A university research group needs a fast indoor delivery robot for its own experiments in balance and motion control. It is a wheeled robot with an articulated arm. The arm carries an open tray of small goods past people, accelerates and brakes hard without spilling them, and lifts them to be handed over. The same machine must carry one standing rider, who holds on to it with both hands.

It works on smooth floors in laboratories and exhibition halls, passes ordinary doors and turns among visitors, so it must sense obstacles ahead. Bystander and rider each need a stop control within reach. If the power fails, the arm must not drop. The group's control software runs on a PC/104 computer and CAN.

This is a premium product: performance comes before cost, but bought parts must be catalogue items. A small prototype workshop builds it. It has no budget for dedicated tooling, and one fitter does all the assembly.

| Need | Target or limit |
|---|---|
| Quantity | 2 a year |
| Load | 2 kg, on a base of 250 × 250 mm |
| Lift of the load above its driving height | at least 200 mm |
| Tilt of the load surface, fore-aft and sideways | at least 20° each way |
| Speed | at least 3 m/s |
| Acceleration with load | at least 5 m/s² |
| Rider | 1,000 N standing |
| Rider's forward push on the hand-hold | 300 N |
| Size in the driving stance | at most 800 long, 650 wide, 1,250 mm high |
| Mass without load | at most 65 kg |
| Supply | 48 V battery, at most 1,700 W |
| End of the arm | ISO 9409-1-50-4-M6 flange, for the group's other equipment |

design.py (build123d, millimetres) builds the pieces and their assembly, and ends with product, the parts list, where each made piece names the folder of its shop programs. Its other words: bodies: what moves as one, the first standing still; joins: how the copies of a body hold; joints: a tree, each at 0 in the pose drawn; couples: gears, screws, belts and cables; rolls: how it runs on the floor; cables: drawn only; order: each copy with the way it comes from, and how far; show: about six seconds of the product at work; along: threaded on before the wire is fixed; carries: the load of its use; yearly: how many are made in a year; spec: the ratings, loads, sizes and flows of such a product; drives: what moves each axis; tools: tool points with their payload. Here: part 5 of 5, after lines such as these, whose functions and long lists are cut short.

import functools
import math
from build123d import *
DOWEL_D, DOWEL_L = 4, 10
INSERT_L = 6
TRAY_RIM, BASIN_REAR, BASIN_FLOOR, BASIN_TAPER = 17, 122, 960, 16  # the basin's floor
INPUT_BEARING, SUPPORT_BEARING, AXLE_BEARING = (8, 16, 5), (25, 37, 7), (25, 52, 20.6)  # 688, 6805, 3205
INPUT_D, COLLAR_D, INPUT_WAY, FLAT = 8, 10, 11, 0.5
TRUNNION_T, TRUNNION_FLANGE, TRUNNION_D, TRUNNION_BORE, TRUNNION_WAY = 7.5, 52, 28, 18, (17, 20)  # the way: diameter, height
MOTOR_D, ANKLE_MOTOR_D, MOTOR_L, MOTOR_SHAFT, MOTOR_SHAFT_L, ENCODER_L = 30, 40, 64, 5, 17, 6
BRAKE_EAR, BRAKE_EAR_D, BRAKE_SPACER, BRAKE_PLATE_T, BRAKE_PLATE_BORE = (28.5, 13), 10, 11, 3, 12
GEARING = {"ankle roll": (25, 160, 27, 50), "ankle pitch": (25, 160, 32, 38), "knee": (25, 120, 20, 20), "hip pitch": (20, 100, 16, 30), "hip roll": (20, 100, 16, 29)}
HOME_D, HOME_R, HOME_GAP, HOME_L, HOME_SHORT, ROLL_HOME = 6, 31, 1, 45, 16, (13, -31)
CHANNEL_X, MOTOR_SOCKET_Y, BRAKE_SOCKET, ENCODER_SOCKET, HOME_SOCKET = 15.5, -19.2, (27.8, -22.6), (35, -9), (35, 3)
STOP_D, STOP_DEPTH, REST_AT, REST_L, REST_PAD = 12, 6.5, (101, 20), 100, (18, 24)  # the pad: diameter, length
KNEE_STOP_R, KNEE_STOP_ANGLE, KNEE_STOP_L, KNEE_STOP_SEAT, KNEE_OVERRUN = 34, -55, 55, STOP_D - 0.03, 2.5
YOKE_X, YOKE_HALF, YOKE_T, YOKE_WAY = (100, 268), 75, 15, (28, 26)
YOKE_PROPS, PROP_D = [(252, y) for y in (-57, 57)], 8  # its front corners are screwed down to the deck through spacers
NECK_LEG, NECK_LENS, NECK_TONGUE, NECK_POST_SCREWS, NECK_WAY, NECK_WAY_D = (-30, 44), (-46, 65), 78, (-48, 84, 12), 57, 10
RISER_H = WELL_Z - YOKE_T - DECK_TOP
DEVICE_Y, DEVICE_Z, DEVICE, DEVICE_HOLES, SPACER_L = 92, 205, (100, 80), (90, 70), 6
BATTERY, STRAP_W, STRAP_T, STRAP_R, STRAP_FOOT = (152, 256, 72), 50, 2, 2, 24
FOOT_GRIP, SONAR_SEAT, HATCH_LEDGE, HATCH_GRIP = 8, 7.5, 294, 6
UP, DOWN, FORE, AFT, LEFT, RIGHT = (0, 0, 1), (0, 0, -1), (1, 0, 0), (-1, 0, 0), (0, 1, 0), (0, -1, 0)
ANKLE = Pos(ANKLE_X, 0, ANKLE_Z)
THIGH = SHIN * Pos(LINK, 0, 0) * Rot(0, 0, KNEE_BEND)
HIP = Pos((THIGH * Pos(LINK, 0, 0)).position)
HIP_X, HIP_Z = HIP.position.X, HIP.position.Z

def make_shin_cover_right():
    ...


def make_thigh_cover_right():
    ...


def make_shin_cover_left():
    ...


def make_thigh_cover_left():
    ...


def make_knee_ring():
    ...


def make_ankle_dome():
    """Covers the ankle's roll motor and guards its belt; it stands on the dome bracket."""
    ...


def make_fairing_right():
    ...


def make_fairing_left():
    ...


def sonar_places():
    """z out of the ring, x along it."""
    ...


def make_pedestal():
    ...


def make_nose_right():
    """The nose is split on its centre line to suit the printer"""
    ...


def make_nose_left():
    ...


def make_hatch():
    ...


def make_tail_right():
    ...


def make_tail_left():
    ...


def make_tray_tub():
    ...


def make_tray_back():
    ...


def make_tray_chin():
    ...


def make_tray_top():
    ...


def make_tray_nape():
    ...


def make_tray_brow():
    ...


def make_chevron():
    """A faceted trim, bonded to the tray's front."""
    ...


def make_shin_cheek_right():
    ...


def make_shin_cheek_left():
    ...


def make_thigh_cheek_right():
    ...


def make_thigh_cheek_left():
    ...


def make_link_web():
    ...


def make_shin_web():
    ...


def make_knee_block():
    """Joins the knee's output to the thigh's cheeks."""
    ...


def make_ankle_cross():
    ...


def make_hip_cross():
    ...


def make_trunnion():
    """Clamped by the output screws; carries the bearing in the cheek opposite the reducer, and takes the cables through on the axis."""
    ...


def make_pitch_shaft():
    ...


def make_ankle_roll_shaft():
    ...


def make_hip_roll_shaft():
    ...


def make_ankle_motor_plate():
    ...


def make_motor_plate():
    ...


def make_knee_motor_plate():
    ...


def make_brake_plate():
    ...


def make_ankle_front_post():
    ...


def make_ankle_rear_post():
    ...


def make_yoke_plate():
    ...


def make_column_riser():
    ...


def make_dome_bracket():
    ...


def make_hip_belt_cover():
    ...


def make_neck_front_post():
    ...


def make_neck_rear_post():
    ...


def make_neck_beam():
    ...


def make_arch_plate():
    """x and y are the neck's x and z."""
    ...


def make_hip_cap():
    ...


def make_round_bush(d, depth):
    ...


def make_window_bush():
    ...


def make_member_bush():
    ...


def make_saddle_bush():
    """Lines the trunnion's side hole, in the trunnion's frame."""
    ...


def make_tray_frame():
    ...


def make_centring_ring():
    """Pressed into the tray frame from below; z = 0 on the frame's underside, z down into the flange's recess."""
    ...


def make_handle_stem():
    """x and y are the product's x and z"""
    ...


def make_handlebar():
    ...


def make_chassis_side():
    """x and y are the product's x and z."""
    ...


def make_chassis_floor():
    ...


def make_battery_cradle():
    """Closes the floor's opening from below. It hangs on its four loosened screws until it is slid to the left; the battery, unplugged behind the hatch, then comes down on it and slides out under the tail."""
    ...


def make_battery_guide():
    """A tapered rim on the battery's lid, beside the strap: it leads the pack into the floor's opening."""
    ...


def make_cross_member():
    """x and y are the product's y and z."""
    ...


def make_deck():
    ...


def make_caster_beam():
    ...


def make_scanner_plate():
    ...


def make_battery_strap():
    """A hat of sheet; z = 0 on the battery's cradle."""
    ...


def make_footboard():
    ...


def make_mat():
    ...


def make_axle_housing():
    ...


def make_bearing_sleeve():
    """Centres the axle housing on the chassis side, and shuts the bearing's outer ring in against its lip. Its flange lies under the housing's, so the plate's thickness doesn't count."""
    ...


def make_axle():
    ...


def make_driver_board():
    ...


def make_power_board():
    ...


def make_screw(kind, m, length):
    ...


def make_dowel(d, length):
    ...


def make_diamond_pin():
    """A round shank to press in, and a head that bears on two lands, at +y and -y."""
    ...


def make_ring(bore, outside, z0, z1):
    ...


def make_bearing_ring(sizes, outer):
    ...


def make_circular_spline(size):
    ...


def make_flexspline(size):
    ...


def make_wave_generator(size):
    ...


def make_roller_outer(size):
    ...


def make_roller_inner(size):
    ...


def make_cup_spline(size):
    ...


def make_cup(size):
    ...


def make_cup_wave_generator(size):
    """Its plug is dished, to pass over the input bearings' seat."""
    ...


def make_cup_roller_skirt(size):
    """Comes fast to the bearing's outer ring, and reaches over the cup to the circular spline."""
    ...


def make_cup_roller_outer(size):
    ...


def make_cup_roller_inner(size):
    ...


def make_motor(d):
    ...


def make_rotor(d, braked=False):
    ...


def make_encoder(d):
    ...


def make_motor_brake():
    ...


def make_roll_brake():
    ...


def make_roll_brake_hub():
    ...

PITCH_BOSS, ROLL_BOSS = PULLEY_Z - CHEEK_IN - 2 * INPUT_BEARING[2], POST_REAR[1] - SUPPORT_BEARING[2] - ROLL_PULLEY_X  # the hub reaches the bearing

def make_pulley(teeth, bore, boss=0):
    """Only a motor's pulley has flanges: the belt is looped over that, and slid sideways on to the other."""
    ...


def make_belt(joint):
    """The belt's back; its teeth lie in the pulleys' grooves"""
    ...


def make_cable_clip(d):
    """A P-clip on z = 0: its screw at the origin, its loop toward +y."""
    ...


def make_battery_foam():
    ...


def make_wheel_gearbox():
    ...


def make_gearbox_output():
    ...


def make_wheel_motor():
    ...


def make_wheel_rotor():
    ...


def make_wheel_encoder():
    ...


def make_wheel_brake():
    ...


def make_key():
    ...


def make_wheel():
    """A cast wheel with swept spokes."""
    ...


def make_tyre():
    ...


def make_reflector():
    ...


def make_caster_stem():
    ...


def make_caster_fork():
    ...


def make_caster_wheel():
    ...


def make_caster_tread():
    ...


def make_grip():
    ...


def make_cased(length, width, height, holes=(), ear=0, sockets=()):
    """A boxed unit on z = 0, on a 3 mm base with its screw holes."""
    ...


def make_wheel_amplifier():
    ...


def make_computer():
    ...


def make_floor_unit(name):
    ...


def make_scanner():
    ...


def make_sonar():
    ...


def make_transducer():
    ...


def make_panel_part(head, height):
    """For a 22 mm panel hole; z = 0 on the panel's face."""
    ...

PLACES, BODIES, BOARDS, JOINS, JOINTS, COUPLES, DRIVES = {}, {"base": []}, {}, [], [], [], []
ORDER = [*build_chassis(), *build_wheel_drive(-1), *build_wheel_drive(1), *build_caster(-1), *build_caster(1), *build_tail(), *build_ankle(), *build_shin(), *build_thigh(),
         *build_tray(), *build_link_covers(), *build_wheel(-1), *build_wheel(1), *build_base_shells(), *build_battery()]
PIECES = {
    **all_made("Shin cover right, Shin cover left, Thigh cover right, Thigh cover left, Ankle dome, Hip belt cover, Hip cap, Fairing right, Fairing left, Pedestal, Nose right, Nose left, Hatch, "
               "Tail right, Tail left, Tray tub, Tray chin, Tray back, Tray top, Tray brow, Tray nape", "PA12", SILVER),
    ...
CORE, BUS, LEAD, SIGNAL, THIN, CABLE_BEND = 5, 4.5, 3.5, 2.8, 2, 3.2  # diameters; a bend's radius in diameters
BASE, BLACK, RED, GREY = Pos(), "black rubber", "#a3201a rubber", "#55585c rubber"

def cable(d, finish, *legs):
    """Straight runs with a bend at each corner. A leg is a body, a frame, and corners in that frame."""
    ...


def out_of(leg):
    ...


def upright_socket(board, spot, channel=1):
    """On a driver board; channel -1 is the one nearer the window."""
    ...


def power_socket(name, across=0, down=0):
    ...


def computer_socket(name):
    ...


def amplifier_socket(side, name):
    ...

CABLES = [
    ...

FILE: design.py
    cable(THIN, GREY, ("tray", HIP, [(-60, -13, 31), (-63, -29, 24), (-48, -38, 20)]), ("hip", HIP, [(-9, -33, 21), (22, -28, 13), (0, -36, -6)]),
          ("thigh", THIGH, [(301, 6, 57), (261, -18, 65), (185, -7, 61)]), upright_socket("hip", HOME_SOCKET, -1)),  # hip roll
    cable(THIN, GREY, ("base", ANKLE, [(-60, 13, -31), (-68, 9, -41), (-52, -23, -71), (-29, -25, -80), (9, -27, -91)]), ("base", BASE, [(205, -20, 294), (274, -25, 249), (331, -41, 246)]),
          computer_socket("home switch")),  # ankle roll, to the computer
    # Supply
    cable(CORE, RED, ("base", BASE, [(242, 14, 191), (253, 20, 206), (321, 22, 245)]), power_socket("Battery", 3.6)),  # battery plus
    cable(CORE, BLACK, ("base", BASE, [(230, 6, 191), (269, 2, 209), (321, 28, 226)]), power_socket("Battery", -3.6)),  # battery minus
    cable(CORE, RED, out_of(power_socket("Contactor", 0, -3.6)), ("base", BASE, [(349, 54, 219), (337, 16, 230), (322, 10, 183)])),  # contactor, in
    cable(CORE, RED, out_of(power_socket("Contactor", 0, 3.6)), ("base", BASE, [(352, 60, 214), (353, 24, 200), (322, -10, 183)])),  # contactor, out
    cable(THIN, BLACK, out_of(power_socket("Coil")), ("base", BASE, [(340, 57, 183), (338, 39, 177), (332, 10, 168)])),  # contactor coil
    cable(BUS, RED, out_of(power_socket("Right wheel")), ("base", BASE, [(341, 9, 214), (245, -10, 213), (79, -15, 208), (65, -28, 212)]), amplifier_socket(-1, "supply")),  # right wheel amplifier
    cable(BUS, RED, out_of(power_socket("Left wheel")), ("base", BASE, [(308, 33, 208), (225, 21, 207), (61, 14, 205), (68, 62, 248)]), amplifier_socket(1, "supply")),  # left wheel amplifier
    cable(THIN, GREY, out_of(power_socket("Right logic")), ("base", BASE, [(311, 44, 181), (293, 11, 202), (106, -11, 217), (71, -49, 210)]), amplifier_socket(-1, "logic")),  # right amplifier's logic and brake supply
    cable(THIN, GREY, out_of(power_socket("Left logic")), ("base", BASE, [(318, 28, 178), (271, 10, 215), (117, 25, 230), (68, 60, 222)]), amplifier_socket(1, "logic")),  # left amplifier's logic and brake supply
    cable(BUS, RED, out_of(power_socket("Braking resistor")), ("base", BASE, [(324, 32, 207), (103, -22, 205), (53, -67, 163), (31, -86, 144), (20, -95, 135)])),  # braking resistor
    cable(LEAD, RED, out_of(power_socket("Converter")), ("base", BASE, [(352, 86, 210), (331, 28, 212), (97, 27, 210), (46, 79, 164), (41, 82, 155), (30, 85, 137)])),  # converter, 48 V
    cable(LEAD, RED, ("base", BASE, [(30, 100, 137), (62, 75, 150), (90, 44, 167), (113, -7, 220), (359, -36, 210)]), computer_socket("supply")),  # converter, 12 V to the computer
    cable(THIN, BLACK, out_of(power_socket("Stop button", -1.2)), ("base", BASE, [(339, 83, 200), (296, 32, 215), (59, 19, 264), (-78, -11, 326), (-119, -24, 352), (-163, -45, 392)])),  # tail's stop button, out
    cable(THIN, RED, out_of(power_socket("Stop button", 1.2)), ("base", BASE, [(339, 98, 209), (307, 32, 215), (105, 6, 257), (-39, -24, 330), (-125, -42, 373), (-163, -50, 392)])),  # tail's stop button, back
    cable(LEAD, BLACK, out_of(power_socket("Main switch")), ("base", BASE, [(345, 70, 256), (325, 6, 240), (80, 12, 244), (-63, 38, 333), (-124, 43, 378), (-163, 45, 392)])),  # main switch
    cable(LEAD, RED, out_of(power_socket("Charging socket")), ("base", BASE, [(317, 76, 238), (292, 30, 243), (96, 29, 246), (-22, 54, 298), (-126, 84, 365), (-163, 95, 392)])),  # charging socket
    # Wheels
    cable(CORE, RED, out_of(amplifier_socket(-1, "motor")), ("base", BASE, [(57, -86, 251), (36, -76, 252), (0, -61, 245)])),  # right motor
    cable(SIGNAL, GREY, out_of(amplifier_socket(-1, "encoder")), ("base", BASE, [(49, -39, 200), (35, -38, 200)])),  # right encoder
    cable(THIN, BLACK, out_of(amplifier_socket(-1, "brake")), ("base", BASE, [(61, -111, 229), (40, -43, 227), (27, -27, 223)])),  # right brake
    cable(CORE, RED, out_of(amplifier_socket(1, "motor")), ("base", BASE, [(39, 83, 240), (19, 72, 249), (0, 61, 245)])),  # left motor
    cable(SIGNAL, GREY, out_of(amplifier_socket(1, "encoder")), ("base", BASE, [(46, 39, 204), (35, 38, 200)])),  # left encoder
    cable(THIN, BLACK, out_of(amplifier_socket(1, "brake")), ("base", BASE, [(58, 64, 229), (48, 52, 227), (27, 27, 223)])),  # left brake
    # Signals
    cable(SIGNAL, GREY, out_of(computer_socket("power board")), ("base", BASE, [(345, -43, 181), (337, 20, 170)]), power_socket("Computer")),  # column's CAN, stop signal and contactor output, computer to power board
    cable(SIGNAL, GREY, out_of(computer_socket("base CAN")), ("base", BASE, [(348, -69, 197), (341, -30, 221), (93, -31, 229), (64, -43, 199)]), amplifier_socket(-1, "CAN in")),  # CAN, computer to the right amplifier
    cable(SIGNAL, GREY, out_of(amplifier_socket(-1, "CAN out")), ("base", BASE, [(62, -67, 181), (60, 73, 181)]), amplifier_socket(1, "CAN in")),  # CAN, on to the left amplifier
    cable(SIGNAL, GREY, out_of(amplifier_socket(1, "CAN out")), ("base", BASE, [(57, 64, 167), (15, 0, 133)])),  # CAN, on to the base's inertial unit
    cable(SIGNAL, BLACK, ("base", BASE, [(-110, 146, 330), (-83, 125, 315), (67, 19, 239), (321, -37, 224), (332, -40, 223)]), computer_socket("radio")),  # radio receiver
    cable(LEAD, GREY, ("base", BASE, [(-163, -95, 392), (-118, -100, 383), (-87, -95, 366), (78, -30, 256), (326, -28, 227), (343, -65, 226)]), computer_socket("service")),  # service socket
    cable(THIN, GREY, ("base", BASE, [(-40, -80, 393), (-18, -71, 367), (86, -26, 258), (318, -31, 235), (342, -50, 242)]), computer_socket("right rider")),  # right rider sensor
    cable(THIN, GREY, ("base", BASE, [(-40, 80, 393), (-29, 33, 363), (135, -4, 234), (198, -14, 238), (335, -41, 252)]), computer_socket("left rider")),  # left rider sensor
    cable(LEAD, BLACK, ("base", BASE, [(420, -4, 170), (390, -54, 176), (352, -113, 184)]), computer_socket("scanner")),  # laser scanner
    cable(THIN, GREY, out_of(computer_socket("sonar")), ("base", BASE, [(301, -144, 312), (281, -154, 338), (279, -160, 344)])),  # sonar ring
    *(cable(THIN, GREY, ("base", at, [(2, 0, -SONAR_SEAT), (2, 0, -22)]), ("base", after, [(-2, 0, -22), (-2, 0, -SONAR_SEAT)])) for at, after in zip(sonar_places(), sonar_places()[1:])),  # sonar to sonar
]

if __name__ == "__main__":
    assembly = Compound(children=[
        *[at * make_chassis_side() for at in PLACES["Chassis side"]],  # Chassis side
        *[at * make_chassis_floor() for at in PLACES["Chassis floor"]],  # Chassis floor
        *[at * make_screw("ISO4762", 5, 16) for at in PLACES["Cap screw M5x16"]],  # Cap screw M5x16
        *[at * make_cross_member() for at in PLACES["Cross member"]],  # Cross member
        *[at * make_member_bush() for at in PLACES["Member bush"]],  # Member bush
        *[at * make_screw("ISO4762", 6, 20) for at in PLACES["Cap screw M6x20"]],  # Cap screw M6x20
        *[at * make_caster_beam() for at in PLACES["Caster beam"]],  # Caster beam
        *[at * make_screw("ISO4762", 6, 30) for at in PLACES["Cap screw M6x30"]],  # Cap screw M6x30
        *[at * make_wheel_amplifier() for at in PLACES["Wheel amplifier"]],  # Wheel amplifier
        *[at * make_screw("ISO4762", 3, 10) for at in PLACES["Cap screw M3x10"]],  # Cap screw M3x10
        *[at * make_computer() for at in PLACES["Computer"]],  # Computer
        *[at * make_ring(3.2, 6, 0, SPACER_L) for at in PLACES["Board spacer"]],  # Board spacer
        *[at * make_power_board() for at in PLACES["Power board"]],  # Power board
        *[at * make_screw("ISO4762", 3, 16) for at in PLACES["Cap screw M3x16"]],  # Cap screw M3x16
        *[at * make_floor_unit("Inertial unit") for at in PLACES["Inertial unit"]],  # Inertial unit
        *[at * make_screw("ISO4762", 3, 8) for at in PLACES["Cap screw M3x8"]],  # Cap screw M3x8
        *[at * make_floor_unit("Converter") for at in PLACES["Converter"]],  # Converter
        *[at * make_floor_unit("Brake resistor") for at in PLACES["Brake resistor"]],  # Brake resistor
        *[at * make_floor_unit("Contactor") for at in PLACES["Contactor"]],  # Contactor
        *[at * make_floor_unit("Inertial unit") for at in PLACES["Radio receiver"]],  # Radio receiver
        *[at * make_scanner_plate() for at in PLACES["Scanner plate"]],  # Scanner plate
        *[at * make_screw("ISO4762", 4, 12) for at in PLACES["Cap screw M4x12"]],  # Cap screw M4x12
        *[at * make_scanner() for at in PLACES["Laser scanner"]],  # Laser scanner
        *[at * make_wheel_gearbox() for at in PLACES["Wheel gearbox"]],  # Wheel gearbox
        *[at * make_gearbox_output() for at in PLACES["Gearbox output"]],  # Gearbox output
        *[at * make_wheel_motor() for at in PLACES["Wheel motor"]],  # Wheel motor
        *[at * make_wheel_rotor() for at in PLACES["Wheel rotor"]],  # Wheel rotor
        *[at * make_wheel_encoder() for at in PLACES["Wheel encoder"]],  # Wheel encoder
        *[at * make_wheel_brake() for at in PLACES["Wheel brake"]],  # Wheel brake
        *[at * make_key() for at in PLACES["Key"]],  # Key
        *[at * make_axle_housing() for at in PLACES["Axle housing"]],  # Axle housing
        *[at * make_axle() for at in PLACES["Axle"]],  # Axle
        *[at * make_bearing_ring(AXLE_BEARING, outer=True) for at in PLACES["Axle bearing outer"]],  # Axle bearing outer
        *[at * make_bearing_ring(AXLE_BEARING, outer=False) for at in PLACES["Axle bearing inner"]],  # Axle bearing inner
        *[at * make_bearing_sleeve() for at in PLACES["Bearing sleeve"]],  # Bearing sleeve
        *[at * make_caster_stem() for at in PLACES["Caster stem"]],  # Caster stem
        *[at * make_caster_fork() for at in PLACES["Caster fork"]],  # Caster fork
        *[at * make_caster_wheel() for at in PLACES["Caster wheel"]],  # Caster wheel
        *[at * make_caster_tread() for at in PLACES["Caster tread"]],  # Caster tread
        *[at * make_tail_right() for at in PLACES["Tail right"]],  # Tail right
        *[at * make_ring(4, 5, -INSERT_L, 0) for at in PLACES["Insert"]],  # Insert
        *[at * make_panel_part(38, 24) for at in PLACES["Stop button"]],  # Stop button
        *[at * make_ring(22, 29, 0, 5) for at in PLACES["Panel nut"]],  # Panel nut
        *[at * make_panel_part(31, 13) for at in PLACES["Service socket"]],  # Service socket
        *[at * make_screw("ISO4762", 4, 16) for at in PLACES["Cap screw M4x16"]],  # Cap screw M4x16
        *[at * make_tail_left() for at in PLACES["Tail left"]],  # Tail left
        *[at * make_panel_part(32, 18) for at in PLACES["Main switch"]],  # Main switch
        *[at * make_panel_part(31, 13) for at in PLACES["Charging socket"]],  # Charging socket
        *[at * make_footboard() for at in PLACES["Footboard"]],  # Footboard
        *[at * make_mat() for at in PLACES["Mat"]],  # Mat
        *[at * make_cased(20, 30, 5) for at in PLACES["Rider sensor"]],  # Rider sensor
        *[at * make_screw("ISO7380", 4, 16) for at in PLACES["Button screw M4x16"]],  # Button screw M4x16
        *[at * make_screw("ISO7380", 4, 12) for at in PLACES["Button screw M4x12"]],  # Button screw M4x12
        *[at * make_screw("ISO7380", 4, 6) for at in PLACES["Button screw M4x6"]],  # Button screw M4x6
        *[at * make_ankle_cross() for at in PLACES["Ankle cross"]],  # Ankle cross
        *[at * make_ankle_rear_post() for at in PLACES["Ankle rear post"]],  # Ankle rear post
        *[at * make_ankle_roll_shaft() for at in PLACES["Ankle roll shaft"]],  # Ankle roll shaft
        *[at * make_bearing_ring(INPUT_BEARING, outer=True) for at in PLACES["Input bearing outer"]],  # Input bearing outer
        *[at * make_bearing_ring(INPUT_BEARING, outer=False) for at in PLACES["Input bearing inner"]],  # Input bearing inner
        *[at * make_wave_generator(25) for at in PLACES["Wave generator 25 i160"]],  # Wave generator 25 i160
        *[at * make_flexspline(25) for at in PLACES["Flexspline 25 i160"]],  # Flexspline 25 i160
        *[at * make_circular_spline(25) for at in PLACES["Circular spline 25 i160"]],  # Circular spline 25 i160
        *[at * make_roller_outer(25) for at in PLACES["Roller bearing 25 outer"]],  # Roller bearing 25 outer
        *[at * make_roller_inner(25) for at in PLACES["Roller bearing 25 inner"]],  # Roller bearing 25 inner
        *[at * make_screw("ISO4762", 5, 10) for at in PLACES["Cap screw M5x10"]],  # Cap screw M5x10
        *[at * make_dowel(DOWEL_D, DOWEL_L) for at in PLACES["Dowel"]],  # Dowel
        *[at * make_diamond_pin() for at in PLACES["Diamond pin"]],  # Diamond pin
        *[at * make_screw("ISO4762", 3, 35) for at in PLACES["Cap screw M3x35"]],  # Cap screw M3x35
        *[at * make_bearing_ring(SUPPORT_BEARING, outer=True) for at in PLACES["Support bearing outer"]],  # Support bearing outer
        *[at * make_bearing_ring(SUPPORT_BEARING, outer=False) for at in PLACES["Support bearing inner"]],  # Support bearing inner
        *[at * make_dowel(HOME_D, HOME_SHORT) for at in PLACES["Short home switch"]],  # Short home switch
        *[at * make_pulley(GEARING["ankle roll"][3], INPUT_D, ROLL_BOSS) for at in PLACES["Ankle roll pulley"]],  # Ankle roll pulley
        *[at * make_screw("ISO4026", 3, 4) for at in PLACES["Set screw M3x4"]],  # Set screw M3x4
        *[at * make_belt("ankle roll") for at in PLACES["Ankle roll belt"]],  # Ankle roll belt
        *[at * make_motor_plate() for at in PLACES["Motor plate"]],  # Motor plate
        *[at * make_motor(MOTOR_D) for at in PLACES["Motor"]],  # Motor
        *[at * make_rotor(MOTOR_D) for at in PLACES["Rotor"]],  # Rotor
        *[at * make_encoder(MOTOR_D) for at in PLACES["Encoder"]],  # Encoder
        *[at * make_motor(MOTOR_D) for at in PLACES["Braked motor"]],  # Braked motor
        *[at * make_rotor(MOTOR_D, braked=True) for at in PLACES["Braked motor rotor"]],  # Braked motor rotor
        *[at * make_encoder(MOTOR_D) for at in PLACES["Braked motor encoder"]],  # Braked motor encoder
        *[at * make_motor_brake() for at in PLACES["Braked motor brake"]],  # Braked motor brake
        *[at * make_ankle_motor_plate() for at in PLACES["Ankle motor plate"]],  # Ankle motor plate
        *[at * make_motor(ANKLE_MOTOR_D) for at in PLACES["Ankle motor"]],  # Ankle motor
        *[at * make_rotor(ANKLE_MOTOR_D, braked=True) for at in PLACES["Ankle motor rotor"]],  # Ankle motor rotor
        *[at * make_encoder(ANKLE_MOTOR_D) for at in PLACES["Ankle motor encoder"]],  # Ankle motor encoder
        *[at * make_motor_brake() for at in PLACES["Ankle motor brake"]],  # Ankle motor brake
        *[at * make_ring(3.2, 6, 0, BRAKE_SPACER) for at in PLACES["Brake spacer"]],  # Brake spacer
        *[at * make_ring(4.3, PROP_D, 0, RISER_H) for at in PLACES["Yoke spacer"]],  # Yoke spacer
        *[at * make_screw("ISO4762", 4, 45) for at in PLACES["Cap screw M4x45"]],  # Cap screw M4x45
        *[at * make_brake_plate() for at in PLACES["Brake plate"]],  # Brake plate
        *[at * make_roll_brake() for at in PLACES["Roll brake"]],  # Roll brake
        *[at * make_roll_brake_hub() for at in PLACES["Roll brake hub"]],  # Roll brake hub
        *[at * make_screw("ISO4762", 3, 20) for at in PLACES["Cap screw M3x20"]],  # Cap screw M3x20
        *[at * make_screw("ISO4762", 3, 14) for at in PLACES["Cap screw M3x14"]],  # Cap screw M3x14
        *[at * make_screw("ISO7380", 3, 6) for at in PLACES["Button screw M3x6"]],  # Button screw M3x6
        *[at * make_pulley(27, MOTOR_SHAFT) for at in PLACES["Motor pulley 27"]],  # Motor pulley 27
        *[at * make_ankle_front_post() for at in PLACES["Ankle front post"]],  # Ankle front post
        *[at * make_yoke_plate() for at in PLACES["Yoke plate"]],  # Yoke plate
        *[at * make_screw("ISO4762", 5, 20) for at in PLACES["Cap screw M5x20"]],  # Cap screw M5x20
        *[at * make_dome_bracket() for at in PLACES["Dome bracket"]],  # Dome bracket
        *[at * make_round_bush(YOKE_WAY[1], YOKE_T + 0.5) for at in PLACES["Yoke bush"]],  # Yoke bush
        *[at * make_column_riser() for at in PLACES["Column riser"]],  # Column riser
        *[at * make_deck() for at in PLACES["Deck"]],  # Deck
        *[at * make_screw("ISO4762", 6, 50) for at in PLACES["Cap screw M6x50"]],  # Cap screw M6x50
        *[at * make_shin_cheek_right() for at in PLACES["Shin cheek right"]],  # Shin cheek right
        *[at * make_shin_cheek_left() for at in PLACES["Shin cheek left"]],  # Shin cheek left
        *[at * make_knee_block() for at in PLACES["Knee block"]],  # Knee block
        *[at * make_trunnion() for at in PLACES["Trunnion"]],  # Trunnion
        *[at * make_saddle_bush() for at in PLACES["Saddle bush"]],  # Saddle bush
        *[at * make_round_bush(TRUNNION_BORE, 5) for at in PLACES["Trunnion bush"]],  # Trunnion bush
        *[at * make_screw("ISO4762", 6, 35) for at in PLACES["Cap screw M6x35"]],  # Cap screw M6x35
        *[at * make_pitch_shaft() for at in PLACES["Pitch shaft"]],  # Pitch shaft
        *[at * make_cup_wave_generator(25) for at in PLACES["Wave generator 25 i160 cup"]],  # Wave generator 25 i160 cup
        *[at * make_cup(25) for at in PLACES["Flexspline 25 i160 cup"]],  # Flexspline 25 i160 cup
        *[at * make_cup_spline(25) for at in PLACES["Circular spline 25 i160 cup"]],  # Circular spline 25 i160 cup
        *[at * make_cup_roller_skirt(25) for at in PLACES["Roller bearing 25 cup skirt"]],  # Roller bearing 25 cup skirt
        *[at * make_cup_roller_outer(25) for at in PLACES["Roller bearing 25 cup outer"]],  # Roller bearing 25 cup outer
        *[at * make_cup_roller_inner(25) for at in PLACES["Roller bearing 25 cup inner"]],  # Roller bearing 25 cup inner

        *[at * make_screw("ISO4762", 6, 12) for at in PLACES["Cap screw M6x12, thread lock"]],  # Cap screw M6x12, thread lock
        *[at * make_screw("ISO4762", 4, 20) for at in PLACES["Cap screw M4x20"]],  # Cap screw M4x20
        *[at * make_pulley(GEARING["ankle pitch"][3], INPUT_D, PITCH_BOSS) for at in PLACES["Ankle pitch pulley"]],  # Ankle pitch pulley
        *[at * make_belt("ankle pitch") for at in PLACES["Ankle pitch belt"]],  # Ankle pitch belt
        *[at * make_pulley(32, MOTOR_SHAFT) for at in PLACES["Motor pulley 32"]],  # Motor pulley 32
        *[at * make_pulley(20, MOTOR_SHAFT) for at in PLACES["Motor pulley 20"]],  # Motor pulley 20
        *[at * make_dowel(HOME_D, HOME_L) for at in PLACES["Home switch"]],  # Home switch
        *[at * make_window_bush() for at in PLACES["Window bush"]],  # Window bush
        *[at * make_driver_board() for at in PLACES["Driver board"]],  # Driver board
        *[at * make_cable_clip(8) for at in PLACES["Cable clip 8"]],  # Cable clip 8
        *[at * make_screw("ISO7380", 3, 8) for at in PLACES["Button screw M3x8"]],  # Button screw M3x8
        *[at * make_cup_wave_generator(25) for at in PLACES["Wave generator 25 i120 cup"]],  # Wave generator 25 i120 cup
        *[at * make_cup(25) for at in PLACES["Flexspline 25 i120 cup"]],  # Flexspline 25 i120 cup
        *[at * make_cup_spline(25) for at in PLACES["Circular spline 25 i120 cup"]],  # Circular spline 25 i120 cup
        *[at * make_pulley(GEARING["knee"][3], INPUT_D, PITCH_BOSS) for at in PLACES["Knee pulley"]],  # Knee pulley
        *[at * make_belt("knee") for at in PLACES["Knee belt"]],  # Knee belt
        *[at * make_knee_motor_plate() for at in PLACES["Knee motor plate"]],  # Knee motor plate
        *[at * make_cable_clip(10) for at in PLACES["Cable clip 10"]],  # Cable clip 10
        *[at * make_dowel(STOP_D, KNEE_STOP_L) for at in PLACES["Knee stop"]],  # Knee stop
        *[at * make_shin_web() for at in PLACES["Shin web"]],  # Shin web
        *[at * make_link_web() for at in PLACES["Link web"]],  # Link web
        *[at * make_dowel(STOP_D, REST_L) for at in PLACES["Rest pin"]],  # Rest pin
        *[at * make_ring(STOP_D + 0.05, REST_PAD[0], 0, REST_PAD[1]) for at in PLACES["Rest pad"]],  # Rest pad
        *[at * make_ankle_dome() for at in PLACES["Ankle dome"]],  # Ankle dome
        *[at * make_screw("ISO7380", 3, 20) for at in PLACES["Button screw M3x20"]],  # Button screw M3x20
        *[at * make_thigh_cheek_left() for at in PLACES["Thigh cheek left"]],  # Thigh cheek left
        *[at * make_thigh_cheek_right() for at in PLACES["Thigh cheek right"]],  # Thigh cheek right
        *[at * make_screw("ISO4762", 6, 40) for at in PLACES["Cap screw M6x40"]],  # Cap screw M6x40
        *[at * make_cup_wave_generator(20) for at in PLACES["Wave generator 20 i100 cup"]],  # Wave generator 20 i100 cup
        *[at * make_cup(20) for at in PLACES["Flexspline 20 i100 cup"]],  # Flexspline 20 i100 cup
        *[at * make_cup_spline(20) for at in PLACES["Circular spline 20 i100 cup"]],  # Circular spline 20 i100 cup
        *[at * make_cup_roller_skirt(20) for at in PLACES["Roller bearing 20 cup skirt"]],  # Roller bearing 20 cup skirt
        *[at * make_cup_roller_outer(20) for at in PLACES["Roller bearing 20 cup outer"]],  # Roller bearing 20 cup outer
        *[at * make_cup_roller_inner(20) for at in PLACES["Roller bearing 20 cup inner"]],  # Roller bearing 20 cup inner
        *[at * make_screw("ISO4762", 5, 10) for at in PLACES["Cap screw M5x10, thread lock"]],  # Cap screw M5x10, thread lock
        *[at * make_wave_generator(20) for at in PLACES["Wave generator 20 i100"]],  # Wave generator 20 i100
        *[at * make_flexspline(20) for at in PLACES["Flexspline 20 i100"]],  # Flexspline 20 i100
        *[at * make_circular_spline(20) for at in PLACES["Circular spline 20 i100"]],  # Circular spline 20 i100
        *[at * make_roller_outer(20) for at in PLACES["Roller bearing 20 outer"]],  # Roller bearing 20 outer
        *[at * make_roller_inner(20) for at in PLACES["Roller bearing 20 inner"]],  # Roller bearing 20 inner
        *[at * make_screw("ISO4762", 4, 10) for at in PLACES["Cap screw M4x10"]],  # Cap screw M4x10
        *[at * make_screw("ISO4762", 3, 30) for at in PLACES["Cap screw M3x30"]],  # Cap screw M3x30
        *[at * make_pulley(GEARING["hip pitch"][3], INPUT_D, PITCH_BOSS) for at in PLACES["Hip pitch pulley"]],  # Hip pitch pulley
        *[at * make_belt("hip pitch") for at in PLACES["Hip pitch belt"]],  # Hip pitch belt
        *[at * make_pulley(16, MOTOR_SHAFT) for at in PLACES["Motor pulley 16"]],  # Motor pulley 16
        *[at * make_hip_cross() for at in PLACES["Hip cross"]],  # Hip cross
        *[at * make_neck_rear_post() for at in PLACES["Neck rear post"]],  # Neck rear post
        *[at * make_hip_roll_shaft() for at in PLACES["Hip roll shaft"]],  # Hip roll shaft
        *[at * make_pulley(GEARING["hip roll"][3], INPUT_D, ROLL_BOSS) for at in PLACES["Hip roll pulley"]],  # Hip roll pulley
        *[at * make_belt("hip roll") for at in PLACES["Hip roll belt"]],  # Hip roll belt
        *[at * make_neck_front_post() for at in PLACES["Neck front post"]],  # Neck front post
        *[at * make_neck_beam() for at in PLACES["Neck beam"]],  # Neck beam
        *[at * make_hip_cap() for at in PLACES["Hip cap"]],  # Hip cap
        *[at * make_hip_belt_cover() for at in PLACES["Hip belt cover"]],  # Hip belt cover
        *[at * make_round_bush(NECK_WAY_D, 8) for at in PLACES["Neck bush"]],  # Neck bush
        *[at * make_screw("ISO4762", 5, 25) for at in PLACES["Cap screw M5x25"]],  # Cap screw M5x25
        *[at * make_dowel(6, 12) for at in PLACES["Tray dowel"]],  # Tray dowel
        *[at * make_arch_plate() for at in PLACES["Arch plate"]],  # Arch plate
        *[at * make_tray_tub() for at in PLACES["Tray tub"]],  # Tray tub
        *[at * make_tray_chin() for at in PLACES["Tray chin"]],  # Tray chin
        *[at * make_tray_back() for at in PLACES["Tray back"]],  # Tray back
        *[at * make_tray_top() for at in PLACES["Tray top"]],  # Tray top
        *[at * make_tray_brow() for at in PLACES["Tray brow"]],  # Tray brow
        *[at * make_tray_nape() for at in PLACES["Tray nape"]],  # Tray nape
        *[at * make_chevron() for at in PLACES["Chevron"]],  # Chevron
        *[at * make_tray_frame() for at in PLACES["Tray frame"]],  # Tray frame
        *[at * make_centring_ring() for at in PLACES["Centring ring"]],  # Centring ring
        *[at * make_handle_stem() for at in PLACES["Handle stem"]],  # Handle stem
        *[at * make_screw("ISO10642", 5, 16) for at in PLACES["Countersunk screw M5x16"]],  # Countersunk screw M5x16
        *[at * make_screw("ISO4762", 6, 16) for at in PLACES["Cap screw M6x16"]],  # Cap screw M6x16
        *[at * make_screw("ISO4762", 4, 14) for at in PLACES["Cap screw M4x14"]],  # Cap screw M4x14
        *[at * make_handlebar() for at in PLACES["Handlebar"]],  # Handlebar
        *[at * make_screw("ISO7380", 4, 35) for at in PLACES["Button screw M4x35"]],  # Button screw M4x35
        *[at * make_grip() for at in PLACES["Grip"]],  # Grip
        *[at * make_thigh_cover_right() for at in PLACES["Thigh cover right"]],  # Thigh cover right
        *[at * make_thigh_cover_left() for at in PLACES["Thigh cover left"]],  # Thigh cover left
        *[at * make_shin_cover_right() for at in PLACES["Shin cover right"]],  # Shin cover right
        *[at * make_knee_ring() for at in PLACES["Knee ring"]],  # Knee ring
        *[at * make_shin_cover_left() for at in PLACES["Shin cover left"]],  # Shin cover left
        *[at * make_wheel() for at in PLACES["Wheel"]],  # Wheel
        *[at * make_tyre() for at in PLACES["Tyre"]],  # Tyre
        *[at * make_reflector() for at in PLACES["Reflector"]],  # Reflector
        *[at * make_screw("ISO7380", 8, 16) for at in PLACES["Button screw M8x16"]],  # Button screw M8x16
        *[at * make_ring(8.4, 32, 0, 3) for at in PLACES["Wheel washer"]],  # Wheel washer
        *[at * make_pedestal() for at in PLACES["Pedestal"]],  # Pedestal
        *[at * make_sonar() for at in PLACES["Sonar"]],  # Sonar
        *[at * make_transducer() for at in PLACES["Transducer"]],  # Transducer
        *[at * make_nose_right() for at in PLACES["Nose right"]],  # Nose right
        *[at * make_fairing_right() for at in PLACES["Fairing right"]],  # Fairing right
        *[at * make_nose_left() for at in PLACES["Nose left"]],  # Nose left
        *[at * make_fairing_left() for at in PLACES["Fairing left"]],  # Fairing left
        *[at * make_hatch() for at in PLACES["Hatch"]],  # Hatch
        *[at * make_battery_strap() for at in PLACES["Battery strap"]],  # Battery strap
        *[at * make_battery_foam() for at in PLACES["Battery foam"]],  # Battery foam
        *[at * make_battery_guide() for at in PLACES["Battery guide"]],  # Battery guide
        *[at * make_battery_cradle() for at in PLACES["Battery cradle"]],  # Battery cradle
        *[at * make_cased(*BATTERY) for at in PLACES["Battery"]],  # Battery
        *[at * make_screw("ISO4762", 4, 8) for at in PLACES["Cap screw M4x8"]],  # Cap screw M4x8
    ])

product = {
    "name": "HuboQ delivery robot and personal transporter",
    "yearly": 2,
    "pieces": PIECES,
    "bodies": BODIES,
    # The screws in metal have thread-locker and the bearings' rings retaining compound, which the joins leave out
    "joins": JOINS,
    "joints": JOINTS,
    "couples": COUPLES,
    # The brakes hold 208 N m at ankle roll, 285 at ankle pitch, 180 at the knee, 281 at hip pitch, 130 at hip roll and 25 at each wheel.
    # They hold the column at a standstill and lock it for a rider, whose push on the handle goes through the pitch joints' cup sets.
    "drives": DRIVES,
    "tools": [{"on": "Tray top-1", "at": [HIP_X + 30, 0, BASIN_FLOOR], "payload_kg": 2}],
    "rolls": {"along": list(FORE), "wheels": [["right wheel", "Tyre-1"], ["left wheel", "Tyre-2"], ["right caster wheel", "Caster tread-1"], ["left caster wheel", "Caster tread-2"]]},
    "cables": CABLES,
    "order": ORDER,
    "carries": [{"on": ["Mat-1"], "newtons": 1000}],
    "spec": {"grams": 55000, "volts": 48, "watts": 1700, "loads": [{"on": "Handlebar-1", "newtons": 300, "way": list(FORE)}]},
    "show": [
        {"move": {"roll": 250, "ankle pitch": -4, "knee": -30, "hip pitch": -26}, "seconds": 1.2},
        {"move": {"roll": 600, "ankle roll": 18, "hip roll": -18}, "seconds": 1},
        {"move": {"roll": 950, "ankle roll": -18, "hip roll": 18}, "seconds": 1.4},
        {"move": {"roll": 1150, "ankle roll": 0, "hip roll": 0, "ankle pitch": -43, "knee": -42, "hip pitch": 1}, "seconds": 1},
        {"move": {"ankle pitch": -52, "knee": -80, "hip pitch": -28}, "seconds": 1.2},
        {"move": {"ankle pitch": 0, "knee": 0, "hip pitch": 0}, "seconds": 1.2},
    ],
}
